Hi Tom, we need a solar powered toy car kit for the science range. A child of about eight builds it, can see the whole drive at work, and runs it on sunlight or on two AA cells. An educational retailer will take 50,000 a year and reopens the price every year. So this is a cheap product, and I'd like bought parts that more than one supplier can sell us.

Built up, it should stay within 140 mm long, 120 wide and 100 high, and under 150 g with cells. It's a 3 V toy with a 0.15 W motor. It must set off by itself in full sun and do at least half a metre a second on a smooth classroom floor, on either source. Cells are standard R6, up to 14.5 mm across and 50.5 long, and the customer buys them. Children push these cars along by hand, so allow 30 N down on the middle of the car. When it hits a wall, the solar panel has to stay on: take 5 N forward on it.

The builder gets one small cross-head screwdriver, with no soldering and no wet glue. Afterwards the same parts should make other layouts. For making it we have the usual toy trade network: moulding and blow moulding, vacuum forming, die casting, press and wire shops, turned parts, laser-cut wood and card, printing, die cutting, electronics assembly and a hand-packing line.

The designer's answer:

## What the car has to pull

At an estimated 122 g with zinc-carbon cells the car weighs 1.20 N. Dry 2 mm axles in 30 mm wheels cost about 0.25 × 1/15 of that, and rolling about 0.01. The drag is 1.20 × 0.027 = 0.032 N.

Two loads test the structure: 30 N down on the middle, and 5 N forward on the panel.

## Choosing the layout

| Choice | Taken | Alternative | Why it loses |
|---|---|---|---|
| Drive | One open spur stage, 15 to 56 teeth | Motor straight on the axle | It needs 0.032 N × 15 mm = 0.48 mN m, well over the 0.26 I count on at working speed |
| | | Two such stages, 13.9 to 1 | 0.20 m/s at 2 V |
| Panel | On a post, tilted 36° | Flat on the deck | Strap, panel and cells in a row take 45 + 60 + 32.4 = 137 of 140 mm. With the sun 30° up it catches 0.50 of the light, against 0.91 when the tilted panel faces it |
| Frame | Moulded plate | Laser-cut sheet | 171 holes and slots × 50,000 is 8.6 million cuts a year |
| Sources | In parallel on one 3 V rail | Changeover switch | The child must choose a source, though it would protect the cells |

There is no body, so the gears, wires and switch stay in view.

## Motor and gears

A type 300 solar motor is rated at 0.53 mN m and 1,760 rpm on 2 V. That is 0.098 W out of 2 V × 52 mA = 0.104 W in, too good for so small a motor, so I count on half. The drag needs 0.032 × 15 / 3.73 = 0.13 mN m, which leaves a factor of two. Speed is 1,760 / 60 / 3.73 × π × 0.03 = 0.74 m/s.

Starting in sun is limited by current. Stall at 2 V gives 1.05 mN m at about 0.15 A, so the panel's 110 mA gives about 0.75 mN m.

The motor lies on the plate and the axle hangs below it, so the plate's sag changes the mesh. Module 0.5 teeth would normally run at 17.75 mm centres. I set the parts at 17.97. Ear play takes off 0.07. Strap and sag take off at most 0.30, which is what I'd expect on a weaker plate with 50 mm slots, so the gears run somewhere from 17.60 to 17.90. The teeth are thinned by 0.16 and 0.08 mm and cut deep, to run from 17.45 to 18.1. This needs a trial build.

## Plate and running gear

The plate is 120 × 75 × 2.5 mm. Its 1.8 mm pilot holes let the screws cut their own thread almost anywhere on the pattern. Sixteen slots, 30 mm long and 3.5 wide, give the gear other places to rise through, and shallow grooves let the plate be snapped shorter.

That freedom costs strength. Across the car, the load must pass the slots by a centre bar and two end bars. If the slots began 5 mm from the middle, the centre bar would have 6.4 mm of width left at the first holes, or about 6.4 mm³ with the groove along its middle. If it carried everything, 15 N × 31 mm would give 73 MPa, against about 40 for ABS.

So the slots begin 25 mm out, as far as the gear lets them. The centre bar is 50 mm wide and weakest along the plate's long groove, where 35 mm is left between the holes, 1.9 mm thick. That is 21 mm³, and 15 N × 38 mm gives 27 MPa. A fifth row of slots on each side would leave the edge strips 3.2 mm beside their holes, where 7.5 N × 12.5 mm gives 28 MPa before any twist. Without it they have 9.2 mm there, and see 11 at worst, across a groove.

Axles are plain 2 mm wire, 100 long. Every pressed piece has a 2.02 mm guide, which leads it on, then a short 1.95 mm land that grips. A long tight bore would be beyond a hand. Even lands of 1.2 mm in the gears, 1.8 in the collars and 3 in the wheels would take up to 70 N, and some children would need an adult. At 0.5, 0.7 and 1.2 mm they take up to 29 N by estimate. That's too close to call against 30 N, which the brief gives for a hand on the car and not for pressing, so the lands may have to shrink after a trial.

## Post and panel

The panel is 60 mm square, with six silicon strips in series. Its 5 N acts 51.5 mm above the deck. The 5 mm post has 20.6 mm³ of section, so it sees 12.5 MPa. Its foot levers on a 2.5 mm half-width, so the single screw sees about 100 N. The panel bracket is weaker: beside its pair of holes the lower leaf has 5 mm of width left. In 0.6 mm sheet that is 0.3 mm³, which would see about 180 MPa, and soft DC01 can yield at 140. So the sheet is 0.8 mm, with 0.53 mm³ there, and 5 N × 11.1 mm gives 105 MPa.

## Wires without solder

Each pole of the terminal has a button on two springs. Pressed, it opens a port at each end; released, it pushes the bare wires up against brass teeth. A spring gives about 2.1 N/mm, so 3.8 mm of squeeze puts 8 N on each end. Motor leads enter the front, panel and cell leads the rear. Swapping the motor's pair reverses the car.

All leads lie in loose loops, and none crosses a moving joint. A knife switch in the holder makes the link between the cells.

## Pieces and how they are made

| Piece | Material | Process |
|---|---|---|
| Plate, holder | ABS | Moulded |
| Wheels | PP | Moulded |
| Collars | HDPE | Moulded |
| Gear, pinion | Acetal | Moulded |
| Terminal housing, buttons | PA6 | Moulded |
| Axle brackets, strap, panel bracket | Steel DC01, nickel-plated | Stamped |
| Contact strips | Brass C260, tinned | Stamped |
| Switch lever | Stainless 301, nickel-plated | Stamped |
| Switch clip | Phosphor bronze, nickel-plated | Stamped |
| Axles | Steel C10C, nickel-plated | Cut wire, chamfered |
| Post | PP | Sawn from extruded profile |
| Button springs | Spring steel (music wire) | Coiled |
| Pads | Foam tape | Die cut |
| Panel board | FR4 | Etched |

Moulding asks for draft, and for undercuts opened through the floor or kept to few slides. Stamping asks for one thickness per piece and simple bends.

Bought: motor, screws, eyelets, wave washer, cell springs, silicon strips, ribbon, resin, wire and the post's profile. The motor, screws and eyelets are catalogue types.

## Building and service

The panel, terminal and holder arrive finished. Panel, holder and motor come with their leads on.

1. Press the gear on the front axle. Hold it in its slot, slide on the front brackets and screw down all four.
2. Push the rear axle through; press on collars and wheels.
3. Screw on the post and panel bracket.
4. Press on the pinion, lay the motor in mesh and screw the strap over it.
5. Stick down terminal and holder, snap in the cells, stick on the panel and clamp the leads.

Screws come out again, the post's upper one only with the panel off, and pressed pieces pull off. Foam pads need replacing once peeled.

## Check against the brief

| Target | Verdict |
|---|---|
| 140 × 120 × 100 mm | Met: about 120 × 103 × 90 |
| 150 g | Estimated 122 g, or about 140 with alkaline cells; to be weighed |
| 3 V, 0.15 W | Met by the motor's rating, 0.5 to 3 V and 0.15 W |
| 0.5 m/s on either source | 0.74 m/s by calculation at 2 V; to be tested |
| Sets off in full sun | 0.75 mN m against 0.13 by calculation, facing the sun; to be tested |
| Two R6 cells | Length met, but thinly: 50.5 mm leaves 2.6 mm for the spring. Width not shown: a 14.5 mm cell has no side play between fin and lip, so the fin must be thinned by the mould's tolerance |
| 30 N on the middle | By calculation: the plate sees 27 MPa, against about 40 for ABS, and the axle brackets' feet 7.5 N × 2.95 mm / 0.183 mm³ = 121, against 140. Stress peaks at the plate's holes are left out; to be tested, and if it cracks there the long groove must go |
| 5 N on the panel | To be tested: the post sees 12.5 MPa, against about 30 for PP, and the bracket 105 against 140, but the screw's thread is unproven, and so is the foam pad, which 5 N × sin 36° = 2.9 N pulls at |
| One screwdriver, no solder or wet glue | Met: 14 screws, one recess |
| Drive in view, other layouts | Met for all that is screwed or pressed on; open for the stuck pieces, which need new foam tape to move: spare pads must be added to the kit |
| Several suppliers | To be confirmed; motor, screws and eyelets are common types |
| 50,000 a year | Processes suit it, but the post's extruded profile must be bought in |
| Low cost | Not costed; pieces, tools and packing must be priced before release |

Weak spots I pass on:

- A hand on the plate tightens the gears. With 50 mm slots I'd expect that at under 2 N; the short slots should raise it, and the trial build must show by how much. If 30 N still binds them, the plate needs ribs, or motor and axle a shared mount. The short slots' price is free layout: the geared axle has one place at each end, 40 mm from the middle.
- The gear clears the floor by 0.5 mm, so carpet will stop the car.
- With its back to a sun 30° up, the panel gets no direct light and the car won't set off. The buyer has yet to say whether a child may turn it first; if not, the bracket needs a flatter tilt.
- There is no fuse or diode, so the motor gets the full 3 V. With the switch shut in sunlight, the panel can charge the primary cells, and both cell leads clamped in one pole short them, hot enough to burn a child. So safe cells are **missed**. The cells' plus lead must get a diode, which costs some 0.3 V, and a resettable fuse that still carries a stalled motor's 0.23 A. Their place in the holder, the lead's way round to them and the heat that a tripped fuse gives off beside ABS and fingers have to be worked out, and both must be in the model before release.
- The short gripping lands hold less than long ones. The gear's 29 N at 1 mm radius is at most 29 mN m, against 1.05 × 3 / 2 × 3.73 = 5.9 from a motor stalled at 3 V, but plastic relaxes and a wheel can be pulled. Eight-year-olds must try the pressing, and the hold must be tested.

design.py (build123d, millimetres) builds the pieces and their assembly, and ends with product, the parts list, where each made piece names the folder of its shop programs. Its other words: bodies: what moves as one, the first standing still; joins: how the copies of a body hold; joints: a tree, each at 0 in the pose drawn; holds_by: the pair that keeps a setting, or hand, or load; stops: copies that meet at the end of a range; couples: gears, screws, belts and cables; rolls: how it runs on the floor; springs: their two ends; cables: drawn only; order: each copy with the way it comes from, and how far; show: about six seconds of the product at work; along: threaded on before the wire is fixed; bends: pressed aside as the other moves; in_place: wound, tied or threaded where it sits; yearly: how many are made in a year; spec: the ratings, loads, sizes and flows of such a product; drives: what moves each axis. Part 1 of 2:

FILE: design.py
"""Solar and battery toy car kit. X runs from the motor end to the cells, the gears lie at -Y."""
from math import acos, atan2, cos, degrees, hypot, pi, radians, sin, sqrt, tan

from build123d import *


DRAFT = 1  # degrees, moulded walls
LEAST_DRAFT = 0.5  # degrees, ribs and pockets
ROOT_R = 0.4  # inside corners of mouldings
EJECTOR_MARK = 0.1

# Plate
PLATE_L, PLATE_W, PLATE_T, PLATE_R = 120, 75, 2.5, 1
PLATE_TOP = 20.6  # sets the gears' centres 18.0 apart; ear play, the strap and the plate's sag bring them to 17.6 to 17.9 on the floor
GRID = 5
PILOT_D = 1.8  # pilot for the 2.3 tapping screws; they hold by the plate's thickness, 1.1 d
EDGE_ROW = PLATE_W / 2 - GRID / 2
END_ROW = PLATE_L / 2 - GRID / 2
SLOT_FROM, SLOT_L, SLOT_W, SLOT_PITCH, SLOTS = 25, 30, 3.5, 6, 4  # just long enough for the gear; the plate between them carries a hand's 30 N
SLOT_ROWS = [GRID + SLOT_W / 2 + SLOT_PITCH * i for i in range(SLOTS)]
SCORE_W, SCORE_DEPTH, SCORE_PITCH = 1.2, 0.6, 10  # snap-off grooves

# Axles and wheels
AXLE_D, AXLE_L, AXLE_CHAMFER = 2, 100, 0.3
AXLE_X = 40
PRESS_BORE, GUIDE_BORE = 1.95, 2.02  # on a plain 2 mm shaft: a guide starts each piece square, then a short land grips
GEAR_LAND, WHEEL_LAND, COLLAR_LAND = 0.5, 1.2, 0.7  # so that a child's 30 N presses each on
LEAD_IN = 0.3
WHEEL_D, WHEEL_W, WHEEL_DISC = 30, 9.5, 1.5
AXLE_Z = WHEEL_D / 2
WHEEL_Y = AXLE_L / 2 - (WHEEL_W - WHEEL_DISC)  # open side; the axle bottoms in the hub
RIM_BORE, FACE_D, FACE_STEP = 26.6, 24, 0.15
SIDE_RIB, SIDE_RIB_L, SIDE_RIB_W, SIDE_RIB_SLANT = 0.12, 2.4, 0.5, 25
TREAD_ROW, TREAD_STEP, TREAD_DEPTH, TREAD_BLOCKS = 1.4, 0.2, 0.16, 72
TREAD_DROPS = [3, 2, 1, 0, 0, 1]  # each row's steps below the crown, from the open side
WHEEL_PARTING = 4 * TREAD_ROW
SPOKES, SPOKE_W, WINDOW_IN, WINDOW_OUT, WINDOW_R = 6, 2.8, 5.2, 10.1, 0.6
STUD_CIRCLE, STUD_D, CAP_D, CAP_GROOVE, GATE_WELL, DIMPLE = 7.6, 1, 4.4, 0.5, 1.4, 0.4
HUB_D, RIB_T, RIB_H = 4.6, 1.1, 5
WHEEL_CLOCK = [4, 10, -11, 25]  # each is pressed on as it comes
COLLAR_D, COLLAR_L = 5, 3
END_PLAY = 0.4  # collar to ear

# Axle bracket
SHEET_T = 0.5
BRACKET_W, BRACKET_R, FOOT_L, CORNER_R = 9.4, 0.4, 2.8, 0.5
EAR_IN = 2.7  # screws to the ear's inner face
EAR_DROP = PLATE_TOP - AXLE_Z
EAR_PITCH, EAR_HOLE, EAR_TIP_R, EAR_SHOULDER = 3.3, 2.15, 1.9, 1.2
SCREW_CLEAR = 2.5
COLLAR_Y = EDGE_ROW + EAR_IN + SHEET_T + END_PLAY

# Screws
SCREW_D, SCREW_PITCH, SCREW_L, LONG_SCREW_L = 2.3, 0.8, 5, 8
HEAD_D, HEAD_H, HEAD_R, TIP_D, TIP_L = 3.6, 1.5, 0.9, 1.6, 0.8
CROSS_L, CROSS_W, CROSS_DEPTH = 2.3, 0.5, 1.2  # Phillips 0

# Gears: module 0.5, 20 degree involute
MODULE, PRESSURE_ANGLE = 0.5, 20
GEAR_THINNING, PINION_THINNING = 0.16, 0.08  # the teeth run free and stay in mesh at centres of 17.45 to 18.1
PINION_ADDENDUM, DEDENDUM = 1.15, 1.8  # in modules
GEAR_TEETH, GEAR_W, GEAR_HUB_D, GEAR_HUB_L = 56, 1.5, 5, 3
GEAR_EJECTOR_D, GEAR_EJECTOR_CIRCLE = 4, 13
PINION_TEETH, PINION_W = 15, 5
GEAR_Y = -SLOT_ROWS[1]

# Motor, type 300
MOTOR_D, MOTOR_L, CAN_T, CAN_R = 24.4, 12.8, 0.6, 0.7
BOSS_D, BOSS_H, BUSH_D, BUSH_L = 6.3, 1.6, 5, 2.2
SHAFT_D, SHAFT_OUT, SHAFT_PLAY = 2, 10, 0.04
FACE_CIRCLE, FACE_HOLE, FACE_RING = 17, 1.5, 13
MOTOR_X, MOTOR_Z = -37.5, PLATE_TOP + MOTOR_D / 2
MOTOR_CLOCK = -44  # where the leads leave, from +X toward +Z
MESH_ANGLE = degrees(atan2(MOTOR_Z - AXLE_Z, MOTOR_X + AXLE_X))
MAGNET_BORE, MAGNET_L = 19.2, 6.5
POLES, STACK_D, STACK_L, STACK_Z, STACK_HUB = 3, 18.6, 3.5, -5, 5.2
POLE_W, SHOE_T, SHOE_GAP = 2.4, 1.2, 2
COIL_FROM, COIL_L, COIL_T = 3, 4.4, 1.6
CAP_T, COMMUTATOR_D, COMMUTATOR_Z, COMMUTATOR_L = 1.2, 3.4, -11.2, 2.4
LEAD_R, LEAD_GAP, BRUSH_POST, BRUSH_T, BRUSH_PAST = 8.7, 1.6, 1.2, 0.15, 1.5
INSULATOR_L, INSULATOR_W = 6, 2.8
BUSH_TOP, SPACER_D, SHAFT_END_PLAY = 1.4, 3.2, 0.1
BRUSH_Z = COMMUTATOR_Z + COMMUTATOR_L / 2

# Motor strap
STRAP_T, STRAP_W, STRAP_R = 0.4, 12.4, 0.8
STRAP_LEG = 74  # degrees from the plate
STRAP_SCREW = 20
STRAP_HALF = 22.5
STRAP_SLOT_X, STRAP_SLOT_L = 19.7, 3.2
STRAP_NIP = 0.1  # the arch fits the can and is formed this much too low, so that its crown presses with about 2 N
ARCH_R, ARCH_Z = MOTOR_D / 2, MOTOR_D / 2 - STRAP_NIP
TAB_ARC, TAB_DROP, TAB_R = 24, 1.5, 0.4

# Post and panel bracket
POST_X, POST_W, POST_L = 25, 5, 40
LEAF_T, LEAF_W, LEAF_TIP_R, LEAF_R, FOLD_HOLE = 0.8, 10, 2.6, 1, 1.9
TILT = 36
K_FACTOR = 0.43
LEAF_BEND = radians(180 - TILT) * (LEAF_R + K_FACTOR * LEAF_T)
LEAF_OFFSET = 0.6  # the fold lies this far past the middle hole, so that a driver clears the tip
LOWER_RUN = 3 * GRID + LEAF_OFFSET - LEAF_BEND / 2  # screw to the start of the fold
UPPER_RUN = 3 * GRID - LEAF_OFFSET - LEAF_BEND / 2  # end of the fold to the last hole

# Pads
PAD_L, PAD_W, PAD_T, PAD_R = 30, 20, 1, 0.5
HOLDER_PAD_Y = 12
DECK = PLATE_TOP + PAD_T

# Solar panel
PANEL, BOARD_T = 60, 1.6
PANEL_SHIFT = 10.5  # its middle, up the leaf
WAFERS, WAFER_L, WAFER_W, WAFER_PITCH, WAFER_T = 6, 52, 8.2, 8.6, 0.3
FINGERS, FINGER_PITCH, FINGER_W, FINGER_H = 4, 1.7, 0.2, 0.05
RIBBON_W, RIBBON_T, RIBBON_LAP, RIBBON_END = 1.8, 0.1, 7.1, 27.2
RESIN_T, RESIN_ROLL = 1.5, 4
LEAD_PAD_X, LEAD_PAD_Y = 21, 5  # solder pads on the back
WAFER_ROWS = [WAFER_PITCH * (i - (WAFERS - 1) / 2) for i in range(WAFERS)]

# Spring terminal
TERMINAL_X = -1
POLE_L, POLE_WIDE, POLE_H, POLE_Y = 20, 7, 8.5, 5.25
POCKET_L, POCKET_W, POCKET_FLOOR = 18.3, 4.7, 1.5
PORT_W, PORT_LOW, PORT_HIGH = 4.2, 3.7, 7.2
WEB_L, WEB_H, WEB_HOLE = 6.5, 6, 3.2
SADDLE_L, SADDLE_WAIST, SADDLE_END, SADDLE_MID, LOBE_LOW = 19.2, 6.2, 13, 11.8, 11.2
GRIP_LINES, GRIP_PITCH, GRIP_R, GRIP_DEPTH = 13, 1.3, 1, 0.05  # fine grooves across the saddle
BUTTON_TRAVEL = 1.6
SADDLE_LOW = POLE_H + BUTTON_TRAVEL
STEM_L, STEM_W, STEM_WALL, ARM_L, SLIT = 17, 4.4, 0.7, 4.6, 1
SPINE_W, SPINE_H = 3.2, 0.9  # under the saddle, from block to block; the springs bear on it
SPINE_LOW = SADDLE_LOW - SPINE_H
ARM_LOW, HOOK_W, HOOK_Z, HOOK_OUT, HOOK_GAP = 3.2, 1.8, 4.4, 0.5, 0.4  # the hooks hold the button until the strip is in, and then stand clear
JAW_LOW, JAW_Z, JAW_IN, JAW_HOLE_W, JAW_HOLE_H, WIRE_STOP = 4, 5.4, 6.7, 2.4, 3.1, 4  # a bare end lies on the jaw and runs on to the stop
STRIP_T, STRIP_W, STRIP_L, STRIP_H, STRIP_R = 0.5, 4.3, 18.2, 8.2, 0.4
STRIP_PRESS, LEG_SLOT = 0.08, 1.1  # its back is pressed into a groove under the housing, and its legs rise through the floor
STRIP_WINDOW_W, TOOTH_W, TOOTH_L, TOOTH_ANGLE = 3, 2.2, 1.4, 45  # the tooth is raked against the pull and stands on the jaw
TOOTH_ROOT = JAW_Z + TOOTH_L * cos(radians(TOOTH_ANGLE)) + (STRIP_R + STRIP_T) * sin(radians(TOOTH_ANGLE))
TOOTH_FLAT = TOOTH_L + radians(TOOTH_ANGLE) * (STRIP_R + STRIP_T / 2)
BUTTON_SPRING_X, BUTTON_SPRING_D, BUTTON_WIRE, BUTTON_COILS, BUTTON_FREE = 1.8, 2.7, 0.4, 10, 11  # 8 N on each lead
BUTTON_SPRING_L = SPINE_LOW - POCKET_FLOOR
PIN_D, PIN_H, PIP_H = 1.75, 4, 1.5  # each spring stands on a pin of the housing and is caught by a pip of the button

# Holder for two AA cells (IEC R6, 14.5 x 50.5 at most)
HOLDER_X, HOLDER_W, HOLDER_L, HOLDER_H, HOLDER_R = 43.9, 32.4, 58, 14.5, 3
HOLDER_FLOOR, END_T, SIDE_T = 1.1, 1.6, 1.15
CELL_D, CELL_L, CELL_X, CELL_Z, BAY_R = 14.3, 50.3, 7.7, 8.35, 7.3
END_IN = HOLDER_L / 2 - END_T
LIP_X, LIP_TOP, LIP_FROM, LIP_TO = 13.8, 13.4, 8, 24.4  # 13.3 from lip to fin
RECESS_D, RECESS = 8, 0.6
END_SLIT_W, END_SLIT_H, END_SLIT_Z = 1, 7.5, 6.2
HOLDER_EJECTOR_D, HOLDER_EJECTOR_Y, FLOOR_WINDOW_L, FLOOR_WINDOW_W = 7, 20.5, 19, 1.8
NOTCH_W, NOTCH_H, FIN_T, FIN_L, FIN_H = 4.4, 3.6, 1.1, 7, 13.5
MARK_X, MARK_L, MARK_W, MARK_PIP, MARK_LINE, SIGN_Y, SIGN_D = 9.7, 14, 4.8, 2.5, 0.4, 11.5, 4  # which way each cell lies
FLOOR_HOLE, FLOOR_HOLES, FLOOR_SLOT_Y, FLOOR_SLOT_L = 3, (-16, -7.5, 0, 7.5), 16, 5
EYELET_D, EYELET_BORE, EYELET_HOLE, EYELET_HEAD, EYELET_RIM, EYELET_HEAD_T = 2.5, 2, 2.6, 4, 4.2, 0.4
EYELET_SPLITS = 6
CONTACT_T, RING_R = 0.4, 3.1
WASHER_D, WASHER_BORE, WASHER_T, WASHER_FREE = 6, 2.7, 0.5, 0.75  # a light wave washer, drawn flat at its fitted height
SPRING_SEAT = CONTACT_T + WASHER_T  # from the end wall: lever and wave washer at one end, pad and lead at the other
CELL_WIRE, CELL_COILS, EYE_R, BASE_R, TIP_R, CELL_FREE = 0.5, 3.5, 1.55, 3.75, 2.5, 11  # conical; it presses with 5.5 N
PLUS_Y = END_IN - CONTACT_T - EYELET_HEAD_T  # where a cell's plus cap bears
CELL_SPRING_L = PLUS_Y + END_IN - SPRING_SEAT - CELL_L
LEAD_EYE_W, LEAD_TAIL, LEAD_ANGLE = 0.6, 5.1, 45  # a lead's bare end, looped round its eyelet

# Knife switch
HANDLE_L, HANDLE_W, BLADE_L, BLADE_W, LEVER_ANGLE = 19, 4, 11, 3, 110
HANDLE_PIP_AT, HANDLE_PIP_D, HANDLE_PIP_H = 9.5, 0.8, 0.3
LEVER_OPEN = 40
SIDE_LOW = CELL_Z - HANDLE_W / 2  # the open handle lies on the side wall
LOW_FIN_H, BLADE_GAP = CELL_Z - BLADE_W / 2, 1.5  # the shut blade lies in a gap between the end wall and its fin
TONGUE_X, TONGUE_W, TONGUE_ROOT, TONGUE_TOP, TONGUE_ANGLE, TONGUE_R = -5.5, 2.6, -0.7, 0.8, 20, 1.6
CLIP_LOW, CLIP_ARM, CLIP_STEM = -7, 1.8, 2.4

# Leads
MOTOR_LEAD, PANEL_LEAD, CELL_LEAD = 0.9, 1.1, 1.3
BEAD_D, BEAD_H = 6, 2  # glue that holds the insulation next to the panel's solder joints

UP = (Align.CENTER, Align.CENTER, Align.MIN)
SIDES = (-1, 1)


def polar(r, angle):
    return r * cos(radians(angle)), r * sin(radians(angle))


def taper_to_tip(half_width, length, r):
    """Where a line from (half_width, 0) touches a round tip of radius r centred at (0, length)."""
    angle = degrees(atan2(-length, half_width) + acos(r / hypot(half_width, length)))
    x, y = polar(r, angle)
    return x, length + y


def plate_holes():
    stations = [GRID * (i + 0.5) - PLATE_L / 2 for i in range(PLATE_L // GRID)]
    holes = [(x, s * y) for x in stations for y in (GRID / 2, EDGE_ROW) for s in SIDES]
    holes += [(a * x, b * y) for x in (GRID / 2, END_ROW) for y in SLOT_ROWS for a in SIDES for b in SIDES]
    holes += [(0, s * (y + SLOT_PITCH / 2)) for y in SLOT_ROWS[:-1] for s in SIDES]
    holes += [(s * GRID * i, 0) for i in range(2, PLATE_L // GRID // 2) for s in SIDES]
    return holes + [(0, 0)]


def make_plate():
    with BuildPart() as plate:
        with BuildSketch():
            RectangleRounded(PLATE_L, PLATE_W, PLATE_R)
        extrude(amount=PLATE_T, taper=DRAFT)
        chamfer(plate.faces().sort_by(Axis.Z)[-1].edges(), 0.2)
        with BuildSketch():
            with Locations([(a * (SLOT_FROM + SLOT_L / 2), b * y) for y in SLOT_ROWS for a in SIDES for b in SIDES]):
                RectangleRounded(SLOT_L, SLOT_W, ROOT_R)
        extrude(amount=PLATE_T, mode=Mode.SUBTRACT)
        score = [(-SCORE_W / 2, PLATE_T), (0, PLATE_T - SCORE_DEPTH), (SCORE_W / 2, PLATE_T)]
        with BuildSketch(Plane.XZ):
            with GridLocations(SCORE_PITCH, 0, PLATE_L // SCORE_PITCH - 1, 1):
                Polygon(*score, align=None)
        extrude(amount=PLATE_W, both=True, mode=Mode.SUBTRACT)
        with BuildSketch(Plane.YZ):
            Polygon(*score, align=None)
        extrude(amount=PLATE_L, both=True, mode=Mode.SUBTRACT)
        with BuildSketch():
            with Locations(plate_holes()):
                Circle(PILOT_D / 2)
            with Locations((POST_X, 0)):  # the post's screw runs clear, so that it draws the post down
                Circle(SCREW_CLEAR / 2)
        extrude(amount=PLATE_T, mode=Mode.SUBTRACT)
    return plate.part


def tread_sketch(r, phase):
    """One row of tread blocks: arcs of radius r parted by V notches."""
    pitch = 360 / TREAD_BLOCKS
    with BuildSketch() as row:
        with BuildLine():
            for i in range(TREAD_BLOCKS):
                a = pitch * (i + phase)
                ThreePointArc(polar(r, a - 0.28 * pitch), polar(r, a), polar(r, a + 0.28 * pitch))
                Polyline(polar(r, a + 0.28 * pitch), polar(r - TREAD_DEPTH, a + pitch / 2), polar(r, a + 0.72 * pitch))
        make_face()
    return row.sketch


def window_sketch():
    with BuildSketch() as windows:
        Circle(WINDOW_OUT)
        RegularPolygon(WINDOW_IN, SPOKES, major_radius=False, mode=Mode.SUBTRACT)
        with PolarLocations(WINDOW_OUT, SPOKES):
            Rectangle(2 * WINDOW_OUT, SPOKE_W, mode=Mode.SUBTRACT)
        fillet(windows.vertices(), WINDOW_R)
    return windows.sketch


def bore_sketch(length, land, through=True):
    """Half section of a pressed bore. From z = 0, where the shaft enters: lead-in, guide, land."""
    r, guide, end = PRESS_BORE / 2, GUIDE_BORE / 2, length - LEAD_IN * through
    far = [(r + LEAD_IN, length)] if through else []
    with BuildSketch(Plane.XZ) as bore:
        Polygon((0, 0), (guide + LEAD_IN, 0), (guide, LEAD_IN), (guide, end - land - LEAD_IN), (r, end - land), (r, end), *far, (0, length), align=None)
    return bore.sketch


def side_wall_sketch(r, low, top):
    with BuildSketch(Plane.XZ) as wall:
        Rectangle(r, top - low, align=(Align.MIN, Align.MIN))
        fillet(wall.vertices().group_by(Axis.Y)[-1].sort_by(Axis.X)[-1], top - low - 0.05)
    return Pos(0, 0, low) * wall.sketch


def make_wheel():
    inside = WHEEL_W - WHEEL_DISC
    shoulder_z = TREAD_ROW * len(TREAD_DROPS)
    shoulder_r = WHEEL_D / 2 - 2 * TREAD_STEP
    lean = inside * tan(radians(DRAFT))
    with BuildPart() as wheel:
        # side wall with its slanted ribs, and the raised face
        with BuildSketch(Plane.XY.offset(shoulder_z)):
            with PolarLocations(shoulder_r - SIDE_RIB_L / 3, TREAD_BLOCKS):
                Rectangle(SIDE_RIB_L, SIDE_RIB_W, rotation=SIDE_RIB_SLANT)
        extrude(amount=WHEEL_W - shoulder_z)
        revolve(side_wall_sketch(shoulder_r, shoulder_z, WHEEL_W - FACE_STEP), axis=Axis.Z, mode=Mode.INTERSECT)
        revolve(side_wall_sketch(shoulder_r - SIDE_RIB, shoulder_z, WHEEL_W - FACE_STEP - SIDE_RIB), axis=Axis.Z)
        with BuildSketch(Plane.XY.offset(shoulder_z)):
            Circle(FACE_D / 2)
        extrude(amount=WHEEL_W - shoulder_z)
        # staggered tread; the rows step down from the parting line
        for i, drop in enumerate(TREAD_DROPS):
            row = tread_sketch(WHEEL_D / 2 - drop * TREAD_STEP, i % 2 / 2)
            if (i + 0.5) * TREAD_ROW < WHEEL_PARTING:
                extrude(Pos(0, 0, (i + 1) * TREAD_ROW) * Rot(180, 0, 0) * row, amount=TREAD_ROW, taper=DRAFT)
            else:
                extrude(Pos(0, 0, i * TREAD_ROW) * row, amount=TREAD_ROW, taper=DRAFT)
        # hollow between rim and hub, less the ribs behind the spokes
        with BuildPart(mode=Mode.SUBTRACT):
            with BuildSketch(Plane.XZ) as hollow:
                Polygon((HUB_D / 2, 0), (RIM_BORE / 2, 0), (RIM_BORE / 2 - lean, inside), (HUB_D / 2 + lean, inside), align=None)
                fillet(hollow.vertices().group_by(Axis.Y)[-1], ROOT_R)
            revolve(axis=Axis.Z)
            with PolarLocations(0, SPOKES):
                add(wheel_rib(inside), mode=Mode.SUBTRACT)
        extrude(Pos(0, 0, inside) * window_sketch(), amount=WHEEL_DISC, mode=Mode.SUBTRACT)
        with BuildSketch(Plane.XY.offset(WHEEL_W)):
            Circle(CAP_D / 2)
            Circle(CAP_D / 2 - CAP_GROOVE, mode=Mode.SUBTRACT)
            with PolarLocations(STUD_CIRCLE / 2, SPOKES, 180 / SPOKES):
                Circle(STUD_D / 2)
            Circle(GATE_WELL / 2)
        extrude(amount=-DIMPLE, mode=Mode.SUBTRACT)
        revolve(bore_sketch(inside, WHEEL_LAND, through=False), axis=Axis.Z, mode=Mode.SUBTRACT)
    return wheel.part


def wheel_rib(top):
    lean = RIB_H * tan(radians(DRAFT))
    with BuildPart() as rib:
        with BuildSketch(Plane.YZ):
            Polygon((-RIB_T / 2, top), (-RIB_T / 2 + lean, top - RIB_H), (RIB_T / 2 - lean, top - RIB_H), (RIB_T / 2, top), align=None)
        extrude(amount=FACE_D / 2)
        with BuildSketch(Plane.XZ):
            Polygon((HUB_D / 4, top), (HUB_D / 4, top - RIB_H), (HUB_D / 2, top - RIB_H), (WINDOW_OUT + 1, top), align=None)
        extrude(amount=RIB_T, both=True, mode=Mode.INTERSECT)
    return rib.part


def make_axle():
    with BuildPart() as axle:
        Cylinder(AXLE_D / 2, AXLE_L)
        chamfer(axle.edges().filter_by(GeomType.CIRCLE), AXLE_CHAMFER)
    return axle.part


def make_collar():
    with BuildPart() as collar:
        Cylinder(COLLAR_D / 2, COLLAR_L, align=UP)
        fillet(collar.edges().filter_by(GeomType.CIRCLE).sort_by(Axis.Z)[-1], 0.4)
        revolve(bore_sketch(COLLAR_L, COLLAR_LAND), axis=Axis.Z, mode=Mode.SUBTRACT)
    return collar.part


def gear_sketch(teeth, thinning, addendum=1):
    """Involute teeth, the first on +X; each flank is an arc through three points of the involute."""
    pitch_r = MODULE * teeth / 2
    base_r, tip_r, root_r = pitch_r * cos(radians(PRESSURE_ANGLE)), pitch_r + addendum * MODULE, pitch_r - DEDENDUM * MODULE
    start_r = max(base_r, root_r)

    def half(r):
        here, there = acos(base_r / r), radians(PRESSURE_ANGLE)
        return degrees((pi * MODULE / 2 - thinning) / (2 * pitch_r) + tan(there) - there - tan(here) + here)

    with BuildSketch() as gear:
        with BuildLine():
            for i in range(teeth):
                a, b = 360 * i / teeth, 360 * (i + 1) / teeth
                for s in SIDES:
                    ThreePointArc(*[polar(r, a + s * half(r)) for r in (start_r, pitch_r, tip_r)])
                    if start_r > root_r:
                        Line(polar(root_r, a + s * half(start_r)), polar(start_r, a + s * half(start_r)))
                ThreePointArc(polar(tip_r, a - half(tip_r)), polar(tip_r, a), polar(tip_r, a + half(tip_r)))
                ThreePointArc(polar(root_r, a + half(start_r)), polar(root_r, (a + b) / 2), polar(root_r, b - half(start_r)))
        make_face()
    return gear.sketch


def make_gear():
    with BuildPart() as gear:
        extrude(gear_sketch(GEAR_TEETH, GEAR_THINNING), amount=GEAR_W, dir=(0, 0, 1))
        with BuildSketch(Plane.XY.offset(GEAR_W)):
            Circle(GEAR_HUB_D / 2)
        extrude(amount=GEAR_HUB_L, taper=DRAFT)
        fillet(gear.edges().filter_by(GeomType.CIRCLE).filter_by_position(Axis.Z, GEAR_W - 0.01, GEAR_W + 0.01).sort_by(SortBy.LENGTH)[-1], ROOT_R)
        with BuildSketch(Plane.XY.offset(GEAR_W)):
            with PolarLocations(GEAR_EJECTOR_CIRCLE / 2, 4):
                Circle(GEAR_EJECTOR_D / 2)
        extrude(amount=-EJECTOR_MARK, mode=Mode.SUBTRACT)
        revolve(Pos(0, 0, GEAR_W + GEAR_HUB_L) * Rot(180, 0, 0) * bore_sketch(GEAR_W + GEAR_HUB_L, GEAR_LAND), axis=Axis.Z, mode=Mode.SUBTRACT)
    return gear.part


def make_pinion():
    with BuildPart() as pinion:
        extrude(gear_sketch(PINION_TEETH, PINION_THINNING, PINION_ADDENDUM), amount=PINION_W, dir=(0, 0, 1))
        revolve(bore_sketch(PINION_W, GEAR_LAND), axis=Axis.Z, mode=Mode.SUBTRACT)
    return pinion.part


def make_axle_bracket():
    """The foot lies on z = 0 with its screws on the X axis; the ear hangs down at -Y."""
    tip_z = -EAR_DROP - EAR_PITCH
    tx, ty = taper_to_tip(BRACKET_W / 2, -tip_z - EAR_SHOULDER, EAR_TIP_R)
    fold_y = BRACKET_R - EAR_IN
    with BuildPart() as bracket:
        with BuildSketch() as foot:
            with Locations((0, fold_y)):
                Rectangle(BRACKET_W, FOOT_L - fold_y, align=(Align.CENTER, Align.MIN))
            fillet(foot.vertices().group_by(Axis.Y)[-1], CORNER_R)
            with GridLocations(GRID, 0, 2, 1):
                Circle(SCREW_CLEAR / 2, mode=Mode.SUBTRACT)
        extrude(amount=SHEET_T)
        revolve(bracket.faces().sort_by(Axis.Y)[0], Axis((0, fold_y, -BRACKET_R), (1, 0, 0)), 90)
        with BuildSketch(Plane.XZ.offset(EAR_IN)):
            with BuildLine():
                Polyline((-tx, -EAR_SHOULDER - ty), (-BRACKET_W / 2, -EAR_SHOULDER), (-BRACKET_W / 2, -BRACKET_R), (BRACKET_W / 2, -BRACKET_R), (BRACKET_W / 2, -EAR_SHOULDER), (tx, -EAR_SHOULDER - ty))
                ThreePointArc((tx, -EAR_SHOULDER - ty), (0, tip_z - EAR_TIP_R), (-tx, -EAR_SHOULDER - ty))
            make_face()
            with Locations((0, -EAR_DROP), (0, tip_z)):
                Circle(EAR_HOLE / 2, mode=Mode.SUBTRACT)
        extrude(amount=SHEET_T, dir=(0, -1, 0))
    return bracket.part


def make_screw(length=SCREW_L):
    with BuildPart() as screw:
        with BuildSketch(Plane.XZ) as section:
            Polygon((0, -length), (TIP_D / 2, -length), (SCREW_D / 2, TIP_L - length), (SCREW_D / 2, 0), (HEAD_D / 2, 0), (HEAD_D / 2, HEAD_H), (0, HEAD_H), align=None)
            fillet(section.vertices().group_by(Axis.Y)[-1].sort_by(Axis.X)[-1], HEAD_R)
        revolve(axis=Axis.Z)
        for plane in (Plane.XZ, Plane.YZ):  # cross recess
            with BuildSketch(plane):
                Polygon((-CROSS_L / 2, HEAD_H), (-CROSS_L / 6, HEAD_H - CROSS_DEPTH), (CROSS_L / 6, HEAD_H - CROSS_DEPTH), (CROSS_L / 2, HEAD_H), align=None)
            extrude(amount=CROSS_W / 2, both=True, mode=Mode.SUBTRACT)
    return screw.part


def make_long_screw():
    return make_screw(LONG_SCREW_L)


# The motor's parts share one frame: the face on z = 0, the shaft along +Z, the leads toward +X.
def make_motor_can():
    with BuildPart() as can:
        with Locations((0, 0, -MOTOR_L)):
            Cylinder(MOTOR_D / 2, MOTOR_L, align=UP)
        fillet(can.edges().filter_by(GeomType.CIRCLE).sort_by(Axis.Z)[-1], CAN_R)
        with BuildSketch():
            Circle(FACE_RING / 2)
            Circle(FACE_RING / 2 - 0.2, mode=Mode.SUBTRACT)
        extrude(amount=-0.1, mode=Mode.SUBTRACT)
        Cylinder(BOSS_D / 2, BOSS_H, align=UP)
        fillet(can.edges().filter_by(GeomType.CIRCLE).sort_by(Axis.Z)[-1], 0.4)
        with Locations((0, 0, -MOTOR_L)):
            Cylinder(MOTOR_D / 2 - CAN_T, MOTOR_L - CAN_T, align=UP, mode=Mode.SUBTRACT)
        Cylinder(BUSH_D / 2, 4 * BOSS_H, mode=Mode.SUBTRACT)
        with Locations([polar(FACE_CIRCLE / 2, a) for a in (*range(0, 360, 60), 270)]):
            Cylinder(FACE_HOLE / 2, 4 * CAN_T, mode=Mode.SUBTRACT)
    return can.part


def make_motor_bush():
    with BuildPart() as bush:
        Cylinder(BUSH_D / 2, BUSH_L, align=UP)
        Cylinder((SHAFT_D + SHAFT_PLAY) / 2, BUSH_L, align=UP, mode=Mode.SUBTRACT)
    return bush.part


def make_motor_magnet():
    with BuildPart() as magnet:
        with Locations((0, 0, STACK_Z)):
            Cylinder(MOTOR_D / 2 - CAN_T, MAGNET_L)
            Cylinder(MAGNET_BORE / 2, MAGNET_L, mode=Mode.SUBTRACT)
    return magnet.part


def make_motor_cap():
    with BuildPart() as cap:
        with Locations((0, 0, -MOTOR_L)):
            Cylinder(MOTOR_D / 2 - CAN_T, CAP_T, align=UP)
        with Locations((0, 0, -MOTOR_L - BOSS_H)):
            Cylinder(BOSS_D / 2, BOSS_H, align=UP)
        fillet(cap.edges().filter_by(GeomType.CIRCLE).sort_by(Axis.Z)[0], 0.6)
        with Locations((0, 0, CAP_T - MOTOR_L - BUSH_L)):
            Cylinder(BUSH_D / 2, BUSH_L, align=UP, mode=Mode.SUBTRACT)
        with Locations((LEAD_R, 0, -MOTOR_L)):
            Box(INSULATOR_W, INSULATOR_L, CAP_T, align=UP, mode=Mode.SUBTRACT)
    return cap.part


def make_motor_insulator():
    with BuildPart() as insulator:  # holds the brushes' posts clear of the cap
        with BuildSketch(Plane.XY.offset(-MOTOR_L)):
            with Locations((LEAD_R, 0)):
                Rectangle(INSULATOR_W, INSULATOR_L)
                with GridLocations(0, 2 * LEAD_GAP, 1, 2):
                    Rectangle(BRUSH_POST, BRUSH_POST, mode=Mode.SUBTRACT)
        extrude(amount=CAP_T)
    return insulator.part


def make_motor_brush():
    """A leaf on a post that passes through the cap as the lead's terminal; z = 0 is the leaf's middle."""
    reach = BRUSH_Z + MOTOR_L
    with BuildPart() as brush:
        with Locations((LEAD_R, 0, 0)):
            Box(BRUSH_POST, BRUSH_POST, 2 * reach)
        with Locations((-BRUSH_PAST, COMMUTATOR_D / 2 - LEAD_GAP, 0)):
            Box(LEAD_R + BRUSH_PAST, BRUSH_T, BRUSH_POST, align=(Align.MIN, Align.MIN, Align.CENTER))
    return brush.part


def make_motor_shaft():
    low = CAP_T - MOTOR_L - BUSH_L + SHAFT_END_PLAY
    with BuildPart() as shaft:
        with Locations((0, 0, low)):
            Cylinder(SHAFT_D / 2, SHAFT_OUT - low, align=UP)
        chamfer(shaft.edges().filter_by(GeomType.CIRCLE), 0.2)
        with Locations((0, 0, STACK_Z + STACK_L / 2)):  # spacer and thrust washer
            Cylinder(SPACER_D / 2, BUSH_TOP - BUSH_L - SHAFT_END_PLAY - STACK_Z - STACK_L / 2, align=UP)
    return shaft.part


def make_motor_stack():
    with BuildPart() as stack:  # three poles
        with BuildSketch(Plane.XY.offset(STACK_Z)):
            Circle(STACK_D / 2)
            Circle(STACK_D / 2 - SHOE_T, mode=Mode.SUBTRACT)
            with PolarLocations(STACK_D / 2, POLES, 180 / POLES):
                Rectangle(4 * SHOE_T, SHOE_GAP, mode=Mode.SUBTRACT)
            with PolarLocations(STACK_D / 4, POLES):
                Rectangle(STACK_D / 2 - SHOE_T, POLE_W)
            Circle(STACK_HUB / 2)
            Circle(SHAFT_D / 2, mode=Mode.SUBTRACT)
        extrude(amount=STACK_L / 2, both=True)
    return stack.part


def make_motor_coil():
    with BuildPart() as coil:
        with BuildSketch(Plane.YZ.offset(COIL_FROM)):
            with Locations((0, STACK_Z)):
                RectangleRounded(POLE_W + 2 * COIL_T, STACK_L + 2 * COIL_T, COIL_T)
                Rectangle(POLE_W, STACK_L, mode=Mode.SUBTRACT)
        extrude(amount=COIL_L)
    return coil.part


def make_motor_commutator():
    with BuildPart() as commutator:  # three segments on a sleeve
        with BuildSketch(Plane.XY.offset(COMMUTATOR_Z)):
            Circle(COMMUTATOR_D / 2)
            Circle(SHAFT_D / 2, mode=Mode.SUBTRACT)
            with PolarLocations(COMMUTATOR_D / 2, POLES):
                Rectangle(0.5, 0.25, mode=Mode.SUBTRACT)
        extrude(amount=COMMUTATOR_L)
    return commutator.part


def strap_sketch(out):
    """All that lies under the strap's section, out from its inner face. The plate is at height 0."""
    r, centre, foot_r = ARCH_R + out, ARCH_Z, STRAP_R + STRAP_T - out
    x, z = polar(r, 90 - STRAP_LEG)
    root = x + (centre + z - out) / tan(radians(STRAP_LEG))
    run = foot_r * tan(radians(STRAP_LEG / 2))
    dx, dz = polar(run, STRAP_LEG)
    with BuildSketch(Plane.XZ) as section:
        with BuildLine():
            ThreePointArc((-x, centre + z), (0, centre + r), (x, centre + z))
            for s in SIDES:
                Line((s * x, centre + z), (s * (root - dx), out + dz))
                RadiusArc((s * (root - dx), out + dz), (s * (root + run), out), -s * foot_r)
                Polyline((s * (root + run), out), (s * 2 * STRAP_HALF, out), (s * 2 * STRAP_HALF, -GRID), (0, -GRID))
        make_face()
    return section.sketch


def make_motor_strap():
    r = ARCH_R
    axis = Axis((0, 0, ARCH_Z), (0, 1, 0))
    with BuildPart() as strap:
        extrude(strap_sketch(STRAP_T), amount=STRAP_W / 2, both=True)
        extrude(strap_sketch(0), amount=STRAP_W / 2, both=True, mode=Mode.SUBTRACT)
        with BuildSketch():
            RectangleRounded(2 * STRAP_HALF, STRAP_W, CORNER_R)
            with GridLocations(2 * STRAP_SLOT_X, GRID, 2, 2):
                SlotOverall(STRAP_SLOT_L, SCREW_CLEAR, mode=Mode.SUBTRACT)
        extrude(amount=2 * MOTOR_D, mode=Mode.INTERSECT)
        # two tabs at the crown keep the motor from sliding along its shaft
        with BuildSketch(Plane(origin=axis.position, x_dir=(0, 1, 0), z_dir=(cos(radians(TAB_ARC / 2)), 0, sin(radians(TAB_ARC / 2))))):
            for s in SIDES:
                edge, low = STRAP_W / 2, r - TAB_R
                with BuildLine():
                    Line((s * edge, r), (s * edge, r + STRAP_T))
                    RadiusArc((s * edge, r + STRAP_T), (s * (edge + TAB_R + STRAP_T), low), s * (TAB_R + STRAP_T))
                    Polyline((s * (edge + TAB_R + STRAP_T), low), (s * (edge + TAB_R + STRAP_T), r - TAB_DROP), (s * (edge + TAB_R), r - TAB_DROP), (s * (edge + TAB_R), low))
                    RadiusArc((s * edge, r), (s * (edge + TAB_R), low), s * TAB_R)
                make_face()
        revolve(axis=axis, revolution_arc=TAB_ARC)
    return strap.part


def make_post():
    with BuildPart() as post:
        with BuildSketch():
            RectangleRounded(POST_W, POST_W, 0.4)
            Circle(PILOT_D / 2, mode=Mode.SUBTRACT)  # runs through
        extrude(amount=POST_L)
    return post.part


def leaf_sketch(run):
    """One leaf of the panel bracket, from the fold along +X; its last hole lies at run."""
    ty, tx = taper_to_tip(LEAF_W / 2, GRID, LEAF_TIP_R)
    with BuildSketch() as leaf:
        with BuildLine():
            Polyline((run - GRID + tx, ty), (run - GRID, LEAF_W / 2), (0, LEAF_W / 2), (0, -LEAF_W / 2), (run - GRID, -LEAF_W / 2), (run - GRID + tx, -ty))
            ThreePointArc((run - GRID + tx, -ty), (run + LEAF_TIP_R, 0), (run - GRID + tx, ty))
        make_face()
        with Locations((run, 0), (run - GRID, GRID / 2), (run - GRID, -GRID / 2), (run - 2 * GRID, 0)):
            Circle(SCREW_CLEAR / 2, mode=Mode.SUBTRACT)
    return leaf.sketch


FOLD = Pos(-LOWER_RUN, 0, LEAF_T + LEAF_R)  # the fold's axis, from the screw
UPPER_LEAF = FOLD * Rot(0, -TILT, 0) * Pos(0, 0, LEAF_R + LEAF_T)  # its outer face


def make_panel_bracket():
    hole_turn = (180 - TILT) * (0.5 - LEAF_OFFSET / LEAF_BEND)
    with BuildPart() as bracket:
        extrude(Pos(-LOWER_RUN, 0, 0) * leaf_sketch(LOWER_RUN), amount=LEAF_T, dir=(0, 0, 1))
        revolve(bracket.faces().sort_by(Axis.X)[0], Axis(FOLD.position, (0, 1, 0)), 180 - TILT)
        extrude(UPPER_LEAF * leaf_sketch(UPPER_RUN), amount=-LEAF_T, dir=Plane(UPPER_LEAF).z_dir)
        # the middle hole runs through the fold, which opens it out
        for r in (LEAF_R / 2, 2 * LEAF_R):
            with BuildSketch(Plane(FOLD * Rot(0, 180 + hole_turn, 0)).offset(r)):
                Ellipse(r * tan(FOLD_HOLE / 2 / (LEAF_R + K_FACTOR * LEAF_T)), FOLD_HOLE / 2)
        loft(mode=Mode.SUBTRACT)
    return bracket.part


def make_pad(length=PAD_L):
    with BuildPart() as pad:
        with BuildSketch():
            RectangleRounded(PAD_W, length, PAD_R)
        extrude(amount=PAD_T)
    return pad.part


def make_square_pad():
    return make_pad(PAD_W)


# The panel's parts share one frame: the board's back on z = 0, X up the slope.
def make_panel_board():
    with BuildPart() as board:
        with BuildSketch():
            RectangleRounded(PANEL, PANEL, CORNER_R)
        extrude(amount=BOARD_T)
    return board.part


def make_solar_cell():
    with BuildPart() as cell:
        with Locations((0, 0, BOARD_T + RIBBON_T)):
            Box(WAFER_L, WAFER_W, WAFER_T, align=UP)
        with BuildSketch(Plane.XY.offset(BOARD_T + RIBBON_T + WAFER_T)):  # collector fingers
            with GridLocations(0, FINGER_PITCH, 1, FINGERS):
                Rectangle(WAFER_L - 1, FINGER_W)
            Rectangle(RIBBON_W, WAFER_W, mode=Mode.SUBTRACT)
        extrude(amount=FINGER_H)
    return cell.part


def make_ribbon(end=WAFER_PITCH + 1):
    """Runs from the top of one cell down to the underside of the next."""
    top, drop, start = BOARD_T + RIBBON_T + WAFER_T, WAFER_PITCH / 2 - RIBBON_T / 2, WAFER_W / 2 - RIBBON_LAP
    with BuildPart() as ribbon:
        with BuildSketch(Plane.YZ):
            Polygon((start, top), (drop, top), (drop, BOARD_T), (end, BOARD_T), (end, BOARD_T + RIBBON_T), (drop + RIBBON_T, BOARD_T + RIBBON_T), (drop + RIBBON_T, top + RIBBON_T), (start, top + RIBBON_T), align=None)
        extrude(amount=RIBBON_W / 2, both=True)
    return ribbon.part


def make_minus_ribbon():
    return make_ribbon(RIBBON_END - WAFER_ROWS[-1])


def make_plus_ribbon():
    with BuildPart() as ribbon:
        with Locations((0, -RIBBON_END, BOARD_T)):
            Box(RIBBON_W, RIBBON_END + WAFER_ROWS[0] + 1, RIBBON_T, align=(Align.CENTER, Align.MIN, Align.MIN))
    return ribbon.part


def make_resin():
    edge, top = PANEL / 2 + 0.3, BOARD_T + RESIN_T
    with BuildPart() as resin:
        with BuildSketch(Plane.XY.offset(BOARD_T)):
            RectangleRounded(PANEL, PANEL, CORNER_R)
        extrude(amount=2 * RESIN_T)
        for plane in (Plane.XZ, Plane.YZ):  # it rolls off toward all four edges
            with BuildSketch(plane):
                with BuildLine():
                    Polyline((-edge, BOARD_T), (-edge, 0), (edge, 0), (edge, BOARD_T))
                    Line((RESIN_ROLL - edge, top), (edge - RESIN_ROLL, top))
                    for s in SIDES:
                        TangentArc((s * (edge - RESIN_ROLL), top), (s * edge, BOARD_T), tangent=(s, 0))
                make_face()
            extrude(amount=PANEL, both=True, mode=Mode.INTERSECT)
        cell, ribbon = make_solar_cell(), make_ribbon()
        add([Pos(0, y, 0) * cell for y in WAFER_ROWS], mode=Mode.SUBTRACT)
        add([Pos(0, y, 0) * ribbon for y in WAFER_ROWS[:-1]], mode=Mode.SUBTRACT)
        add([Pos(0, WAFER_ROWS[-1], 0) * make_minus_ribbon(), make_plus_ribbon()], mode=Mode.SUBTRACT)
    return resin.part


def hook_channels():
    """The rooms that the buttons' hooks run in, open through the floor."""
    inner, outer = STEM_W / 2 - STEM_WALL, STEM_W / 2 + HOOK_OUT + 0.15
    with BuildPart() as channels:
        with BuildSketch():
            with Locations([(0, a * POLE_Y + b * (inner + outer) / 2) for a in SIDES for b in SIDES]):
                Rectangle(HOOK_W + 1, outer - inner)
        extrude(amount=HOOK_Z + HOOK_GAP, taper=LEAST_DRAFT)
    return channels.part


def strip_ways():
    """The grooves under the housing for the contact strips, and the slots for their legs."""
    with BuildPart() as ways:
        with BuildSketch():
            with GridLocations(0, 2 * POLE_Y, 1, 2):
                Rectangle(STRIP_L, STRIP_W - STRIP_PRESS)
        extrude(amount=STRIP_T)
        with BuildSketch():
            with GridLocations(POCKET_L - LEG_SLOT, 2 * POLE_Y, 2, 2):
                Rectangle(LEG_SLOT, STRIP_W + 0.2)
        extrude(amount=POCKET_FLOOR)
    return ways.part


def spring_pin():
    r, top_r = PIN_D / 2, PIN_D / 2 - PIN_H * tan(radians(DRAFT))
    with BuildPart() as pin:
        with BuildSketch(Plane.XZ):
            Polygon((0, 0), (r, 0), (top_r, PIN_H - LEAD_IN), (top_r - LEAD_IN, PIN_H), (0, PIN_H), align=None)
        revolve(axis=Axis.Z)
    return pin.part


def make_terminal_housing():
    with BuildPart() as housing:
        with BuildSketch():
            with GridLocations(0, 2 * POLE_Y, 1, 2):
                RectangleRounded(POLE_L, POLE_WIDE, 0.4)
        extrude(amount=POLE_H, taper=LEAST_DRAFT)
        with BuildSketch():
            Rectangle(WEB_L, 2 * POLE_Y - POLE_WIDE + 1)
        extrude(amount=WEB_H, taper=LEAST_DRAFT)
        with BuildSketch():
            Circle(WEB_HOLE / 2 - 0.1)
        extrude(amount=WEB_H, taper=-LEAST_DRAFT, mode=Mode.SUBTRACT)
        with BuildSketch(Plane.XY.offset(POLE_H)):
            with GridLocations(0, 2 * POLE_Y, 1, 2):
                Rectangle(POCKET_L + 0.15, POCKET_W + 0.1)
        extrude(amount=POCKET_FLOOR - POLE_H, taper=LEAST_DRAFT, mode=Mode.SUBTRACT)
        with BuildSketch(Plane.YZ):
            with Locations([(s * POLE_Y, (PORT_LOW + PORT_HIGH) / 2) for s in SIDES]):
                Rectangle(PORT_W, PORT_HIGH - PORT_LOW)
        extrude(amount=POLE_L, both=True, mode=Mode.SUBTRACT)
        with Locations((0, 0, POCKET_FLOOR)), GridLocations(2 * BUTTON_SPRING_X, 2 * POLE_Y, 2, 2):
            add(spring_pin())
        add([hook_channels(), strip_ways()], mode=Mode.SUBTRACT)
    return housing.part

def make_button():
    """Drawn released, with z from the housing's underside."""
    lobe_x, lobe_r, past = SADDLE_L / 2 - POLE_WIDE / 2, POLE_WIDE / 2, SADDLE_L / 2 + 0.4
    block_l = (STEM_L - ARM_L) / 2 - SLIT
    stem_top = (LOBE_LOW + SADDLE_MID) / 2
    with BuildPart() as button:
        # saddle
        with BuildSketch(Plane.XY.offset(SADDLE_LOW)):
            with BuildLine():
                side = [(lobe_x + 2.5, 2.5), (lobe_x, lobe_r), (lobe_x / 2, SADDLE_WAIST / 2 + 0.15), (0, SADDLE_WAIST / 2)]
                half = [(SADDLE_L / 2, 0), *side, *[(-x, y) for x, y in side[-2::-1]]]
                Spline(*half, *[(-x, -y) for x, y in half], periodic=True)
            make_face()
        extrude(amount=SADDLE_END - SADDLE_LOW + 1)
        with BuildSketch(Plane.XZ):
            with BuildLine():
                crest = Spline((-past, SADDLE_END - 0.4), (-lobe_x - 1, SADDLE_END), (0, SADDLE_MID), (lobe_x + 1, SADDLE_END), (past, SADDLE_END - 0.4))
                for s in SIDES:
                    Polyline((s * past, SADDLE_END - 0.4), (s * past, LOBE_LOW), (s * lobe_x, LOBE_LOW), (s * (ARM_L / 2 + 0.5), SADDLE_LOW), (0, SADDLE_LOW))
            make_face()
        extrude(amount=POLE_WIDE, both=True, mode=Mode.INTERSECT)
        fillet(button.faces().sort_by(Axis.Z)[-1].edges(), 0.35)
        with BuildSketch(Plane.XZ):
            stations = [0.5 + (i - (GRIP_LINES - 1) / 2) * GRIP_PITCH / crest.length for i in range(GRIP_LINES)]
            with Locations([crest @ u + (crest % u).rotate(Axis.Z, 90) * (GRIP_R - GRIP_DEPTH) for u in stations]):
                Circle(GRIP_R)
        extrude(amount=POLE_WIDE, both=True, mode=Mode.SUBTRACT)
        # end blocks: the wire hole over the jaw, and behind it a room for the bare end, walled off from the springs
        with BuildSketch(Plane.XY.offset(stem_top)):
            with GridLocations(STEM_L - block_l, 0, 2, 1):
                Rectangle(block_l, STEM_W)
        extrude(amount=JAW_LOW - stem_top, taper=LEAST_DRAFT)
        ends = button.edges().group_by(Axis.Z)[0].sort_by(Axis.X)
        chamfer([ends[0], ends[-1]], LEAD_IN)
        with BuildSketch(Plane.XY.offset(JAW_LOW)):
            with GridLocations(JAW_IN + WIRE_STOP, 0, 2, 1):
                Rectangle(JAW_IN - WIRE_STOP, JAW_HOLE_W + 0.1)
        extrude(amount=SADDLE_LOW - JAW_LOW, taper=LEAST_DRAFT, mode=Mode.SUBTRACT)
        with Locations([(s * (JAW_IN + STEM_L / 2) / 2, 0, JAW_Z) for s in SIDES]):
            Box(STEM_L / 2 - JAW_IN + 0.4, JAW_HOLE_W, JAW_HOLE_H, align=UP, mode=Mode.SUBTRACT)
        with BuildSketch(Plane.XY.offset(stem_top)):  # spine
            Rectangle(ARM_L + 2 * SLIT + STEM_WALL, SPINE_W)
        extrude(amount=SPINE_LOW - stem_top)
        with Locations([(s * BUTTON_SPRING_X, 0, SPINE_LOW - PIP_H) for s in SIDES]):  # pips for the springs
            Cone(PIN_D / 4, PIN_D / 2, PIP_H, align=UP)
        # snap arms, which narrow to bend in between the springs
        with BuildPart():
            with BuildSketch(Plane.YZ):
                out, root = STEM_W / 2, STEM_W / 2 - STEM_WALL
                Polygon((root, SADDLE_LOW), (root + 0.07, ARM_LOW), (out, ARM_LOW), (out + HOOK_OUT, HOOK_Z - 0.2), (out + HOOK_OUT, HOOK_Z), (out, HOOK_Z), (out, SADDLE_LOW), align=None)
                mirror(about=Plane.YZ)
            extrude(amount=ARM_L, both=True)
            with BuildSketch(Plane.XZ):
                side = [(HOOK_W / 2 - 0.05, ARM_LOW), (HOOK_W / 2, HOOK_Z + 1), (ARM_L / 2 - 0.05, POLE_H - 0.5), (ARM_L / 2, SADDLE_LOW)]
                Polygon(*side, *[(-x, z) for x, z in reversed(side)], align=None)
            extrude(amount=POLE_WIDE, both=True, mode=Mode.INTERSECT)
    return button.part


def make_contact_strip(folded=True):
    """A tooth hangs in the window of each leg. Both are stamped straight, and folded in through the ports once the strip is in the housing."""
    with BuildPart() as strip:
        with BuildSketch(Plane.XZ):
            RectangleRounded(STRIP_L, 2 * STRIP_H, STRIP_R + STRIP_T, align=(Align.CENTER, Align.MIN))
            with Locations((0, STRIP_T)):
                RectangleRounded(STRIP_L - 2 * STRIP_T, 2 * STRIP_H, STRIP_R, align=(Align.CENTER, Align.MIN), mode=Mode.SUBTRACT)
            Rectangle(STRIP_L / 2, STRIP_H, align=(Align.MIN, Align.MIN), mode=Mode.INTERSECT)
        extrude(amount=STRIP_W / 2, both=True)
        extrude(Plane.YZ * strip_window_sketch(0 if folded else TOOTH_FLAT), amount=STRIP_L, dir=(1, 0, 0), mode=Mode.SUBTRACT)
        if folded:
            root = strip.faces().filter_by(Axis.Z).sort_by_distance(((STRIP_L - STRIP_T) / 2, 0, TOOTH_ROOT))[0]
            revolve(root, Axis((STRIP_L / 2 - STRIP_T - STRIP_R, 0, TOOTH_ROOT), (0, 1, 0)), TOOTH_ANGLE)
            extrude(strip.faces().filter_by(GeomType.PLANE).sort_by_distance((JAW_IN, 0, JAW_Z))[0], amount=TOOTH_L)
        mirror(about=Plane.YZ)
    return strip.part


def strip_window_sketch(tooth):
    """The window in a leg, by heights over the strip's back; the tooth hangs down so far past its root."""
    with BuildSketch() as window:
        with Locations((0, PORT_LOW)):
            RectangleRounded(STRIP_WINDOW_W, TOOTH_ROOT + STRIP_T / 2 - PORT_LOW, STRIP_T / 2, align=(Align.CENTER, Align.MIN))
        with Locations((0, TOOTH_ROOT - tooth)):
            Rectangle(TOOTH_W, STRIP_H, align=(Align.CENTER, Align.MIN), mode=Mode.SUBTRACT)
    return window.sketch


def make_button_spring():
    with BuildPart() as spring:
        Cylinder(BUTTON_SPRING_D / 2, BUTTON_SPRING_L, align=UP)
        Cylinder(BUTTON_SPRING_D / 2 - BUTTON_WIRE, BUTTON_SPRING_L, align=UP, mode=Mode.SUBTRACT)
    return spring.part


def lip_cores():
    """The rooms under the holder's four lips, open through the floor so that the mould needs no more slides."""
    wall, lip_z = HOLDER_W / 2 - SIDE_T, CELL_Z + sqrt(BAY_R**2 - (LIP_X - CELL_X) ** 2)
    with BuildPart() as cores:
        with BuildSketch(Plane.XZ.offset(-LIP_FROM)):
            with BuildLine():
                Polyline((LIP_X, lip_z), (LIP_X - 0.6, lip_z), (LIP_X - 1.3, 0), (wall + 0.05, 0), (CELL_X + BAY_R, CELL_Z))
                RadiusArc((CELL_X + BAY_R, CELL_Z), (LIP_X, lip_z), -BAY_R)
            make_face()
            mirror(about=Plane.YZ)
        extrude(amount=LIP_TO - LIP_FROM, dir=(0, 1, 0))
        mirror(about=Plane.XZ)
    return cores.part


def lead_way():
    """The notch for the leads, and the window in the floor behind it."""
    with BuildPart() as way:
        with Locations((0, -HOLDER_L / 2, 0)):
            Box(NOTCH_W, END_T + FLOOR_WINDOW_W, NOTCH_H, align=(Align.CENTER, Align.MIN, Align.MIN))
        with Locations((0, -END_IN, 0)):
            Box(FLOOR_WINDOW_L, FLOOR_WINDOW_W, HOLDER_FLOOR, align=(Align.CENTER, Align.MIN, Align.MIN))
    return way.part


def mark_sketch():
    """The outline of a cell with its two signs, plus toward +Y."""
    with BuildSketch() as mark:
        for grow, mode in ((0, Mode.ADD), (-2 * MARK_LINE, Mode.SUBTRACT)):
            with Locations((0, -MARK_PIP / 2)):
                Rectangle(MARK_W + grow, MARK_L + grow, mode=mode)
            Rectangle(MARK_PIP + grow, MARK_L + MARK_PIP + grow, mode=mode)
            with GridLocations(0, 2 * SIGN_Y, 1, 2):
                Circle((SIGN_D + grow) / 2, mode=mode)
        with GridLocations(0, 2 * SIGN_Y, 1, 2):
            Rectangle(MARK_LINE, SIGN_D / 2)
        with Locations((0, SIGN_Y)):
            Rectangle(SIGN_D / 2, MARK_LINE)
    return mark.sketch


def make_holder():
    """The leads leave at -Y, the switch is at +Y."""
    out, wall, slope = HOLDER_W / 2, CELL_X + BAY_R, tan(radians(LEAST_DRAFT)) * 1.05
    lip_z = CELL_Z + sqrt(BAY_R**2 - (LIP_X - CELL_X) ** 2)
    with BuildPart() as holder:
        # floor and low side walls
        with BuildSketch(Plane.XZ) as trough:
            Polygon((-out, 0), (out, 0), (out - slope * SIDE_LOW, SIDE_LOW), (wall, SIDE_LOW), (wall - slope * SIDE_LOW, HOLDER_FLOOR),
                    (slope * SIDE_LOW - wall, HOLDER_FLOOR), (-wall, SIDE_LOW), (slope * SIDE_LOW - out, SIDE_LOW), align=None)
            fillet(trough.vertices().group_by(Axis.Y)[1], ROOT_R)
        extrude(amount=HOLDER_L / 2, both=True)
        # end walls
        with BuildPart():
            with BuildSketch(Plane.XZ.offset(HOLDER_L / 2)) as end:
                Polygon((-out, 0), (out, 0), (out - slope * HOLDER_H, HOLDER_H), (slope * HOLDER_H - out, HOLDER_H), align=None)
                fillet(end.vertices().group_by(Axis.Y)[-1], HOLDER_R)
            extrude(amount=2 * END_T, dir=(0, 1, 0))
            with BuildSketch(Plane.YZ):
                Polygon((-HOLDER_L, 0), (slope * CELL_Z - END_IN, 0), (-END_IN - slope * (HOLDER_H - CELL_Z), HOLDER_H), (-HOLDER_L, HOLDER_H), align=None)
            extrude(amount=HOLDER_W, both=True, mode=Mode.INTERSECT)
            mirror(about=Plane.XZ)
        # four lips that snap over the cells
        with BuildPart():
            with BuildSketch(Plane.XZ.offset(-LIP_FROM)):
                with BuildLine():
                    Polyline((out - slope * CELL_Z, CELL_Z), (out - slope * SIDE_LOW, SIDE_LOW), (wall, SIDE_LOW), (LIP_X, SIDE_LOW), (LIP_X, lip_z), (LIP_X + 0.3, LIP_TOP), (LIP_X + 0.9, LIP_TOP))
                    TangentArc((out - slope * CELL_Z, CELL_Z), (LIP_X + 0.9, LIP_TOP), tangent=(-slope, 1))
                make_face()
                mirror(about=Plane.YZ)
            extrude(amount=LIP_TO - LIP_FROM, dir=(0, 1, 0))
            with BuildSketch(Plane.YZ) as side:
                Polygon((LIP_FROM, SIDE_LOW), (LIP_TO, SIDE_LOW), (LIP_TO - 0.3, LIP_TOP + 0.1), (LIP_FROM + 0.6, LIP_TOP + 0.1), align=None)
                fillet(side.vertices().group_by(Axis.Y)[-1], 1)
            extrude(amount=HOLDER_W, both=True, mode=Mode.INTERSECT)
            mirror(about=Plane.XZ)
        add(lip_cores(), mode=Mode.SUBTRACT)
        # fins between the cells, which keep them under the lips
        with BuildSketch(Plane.XY.offset(HOLDER_FLOOR)):
            with GridLocations(0, 2 * END_IN + 1 - FIN_L, 1, 2):
                Rectangle(FIN_T, FIN_L)
        extrude(amount=FIN_H - HOLDER_FLOOR, taper=LEAST_DRAFT)
        with BuildSketch(Plane.YZ):
            Polygon((END_IN - BLADE_GAP, LOW_FIN_H), (END_IN + slope * (LOW_FIN_H - CELL_Z), LOW_FIN_H), (END_IN + slope * (HOLDER_H - CELL_Z), HOLDER_H), (END_IN - BLADE_GAP - 0.3, HOLDER_H), align=None)
        extrude(amount=FIN_T, both=True, mode=Mode.SUBTRACT)
        # pad under the lead end's spring, as high as the washer under the other
        with BuildPart():
            with BuildSketch(Plane.XY.offset(HOLDER_FLOOR)):
                with Locations((CELL_X, -END_IN)):
                    Rectangle(WASHER_D, 2 * (WASHER_T + slope * (CELL_Z - HOLDER_FLOOR)))
            extrude(amount=CELL_Z + WASHER_D / 2 - HOLDER_FLOOR, taper=LEAST_DRAFT)
        add(lead_way(), mode=Mode.SUBTRACT)
        with BuildSketch():
            with Locations([(0, y) for y in FLOOR_HOLES]):
                Circle(FLOOR_HOLE / 2)
            with Locations((0, FLOOR_SLOT_Y)):
                SlotOverall(FLOOR_SLOT_L, FLOOR_HOLE, rotation=90)
        extrude(amount=HOLDER_FLOOR, mode=Mode.SUBTRACT)
        with BuildSketch(Plane.XY.offset(HOLDER_FLOOR)):
            with Locations([(s * CELL_X, s * HOLDER_EJECTOR_Y) for s in SIDES]):
                Circle(HOLDER_EJECTOR_D / 2)
            with PolarLocations(MARK_X, 2):
                add(mark_sketch())
        extrude(amount=-EJECTOR_MARK, mode=Mode.SUBTRACT)
        with Locations((0, HOLDER_L / 2, END_SLIT_Z)):  # cores the wall behind the fin
            Box(END_SLIT_W, 2 * RECESS, END_SLIT_H, mode=Mode.SUBTRACT)
        # eyelet seats
        with Locations([Location((a * CELL_X, b * HOLDER_L / 2, CELL_Z), (-90 * b, 0, 0)) for a in SIDES for b in SIDES]):
            CounterBoreHole(EYELET_HOLE / 2, RECESS_D / 2, RECESS, depth=END_T + SPRING_SEAT)
    return holder.part


def make_eyelet(stack=CONTACT_T):
    """DIN 7340 tubular rivet as set through the end wall and a stack on it; the head's underside is z = 0."""
    grip, bead = stack + END_T - RECESS, 0.6
    with BuildPart() as eyelet:
        with BuildSketch(Plane.XZ) as section:
            bore, shank = EYELET_BORE / 2, EYELET_D / 2
            Polygon((bore, -grip - bead), (EYELET_RIM / 2, -grip - bead), (EYELET_RIM / 2, -grip), (shank, -grip), (shank, 0), (EYELET_HEAD / 2, 0), (EYELET_HEAD / 2, EYELET_HEAD_T), (bore, EYELET_HEAD_T), align=None)
            fillet(section.vertices().group_by(Axis.Y)[0], 0.4)
        revolve(axis=Axis.Z)
        with BuildSketch(Plane.XY.offset(-grip)):  # the rim splits into petals
            with PolarLocations(EYELET_RIM / 2, EYELET_SPLITS):
                Polygon((-0.7, 0), (0.1, -0.25), (0.1, 0.25), align=None)
        extrude(amount=-bead, mode=Mode.SUBTRACT)
    return eyelet.part


def make_spring_eyelet():
    return make_eyelet(SPRING_SEAT + CELL_WIRE)


def make_wave_washer():
    with BuildPart() as washer:
        Cylinder(WASHER_D / 2, WASHER_T, align=UP)
        Cylinder(WASHER_BORE / 2, WASHER_T, align=UP, mode=Mode.SUBTRACT)
    return washer.part
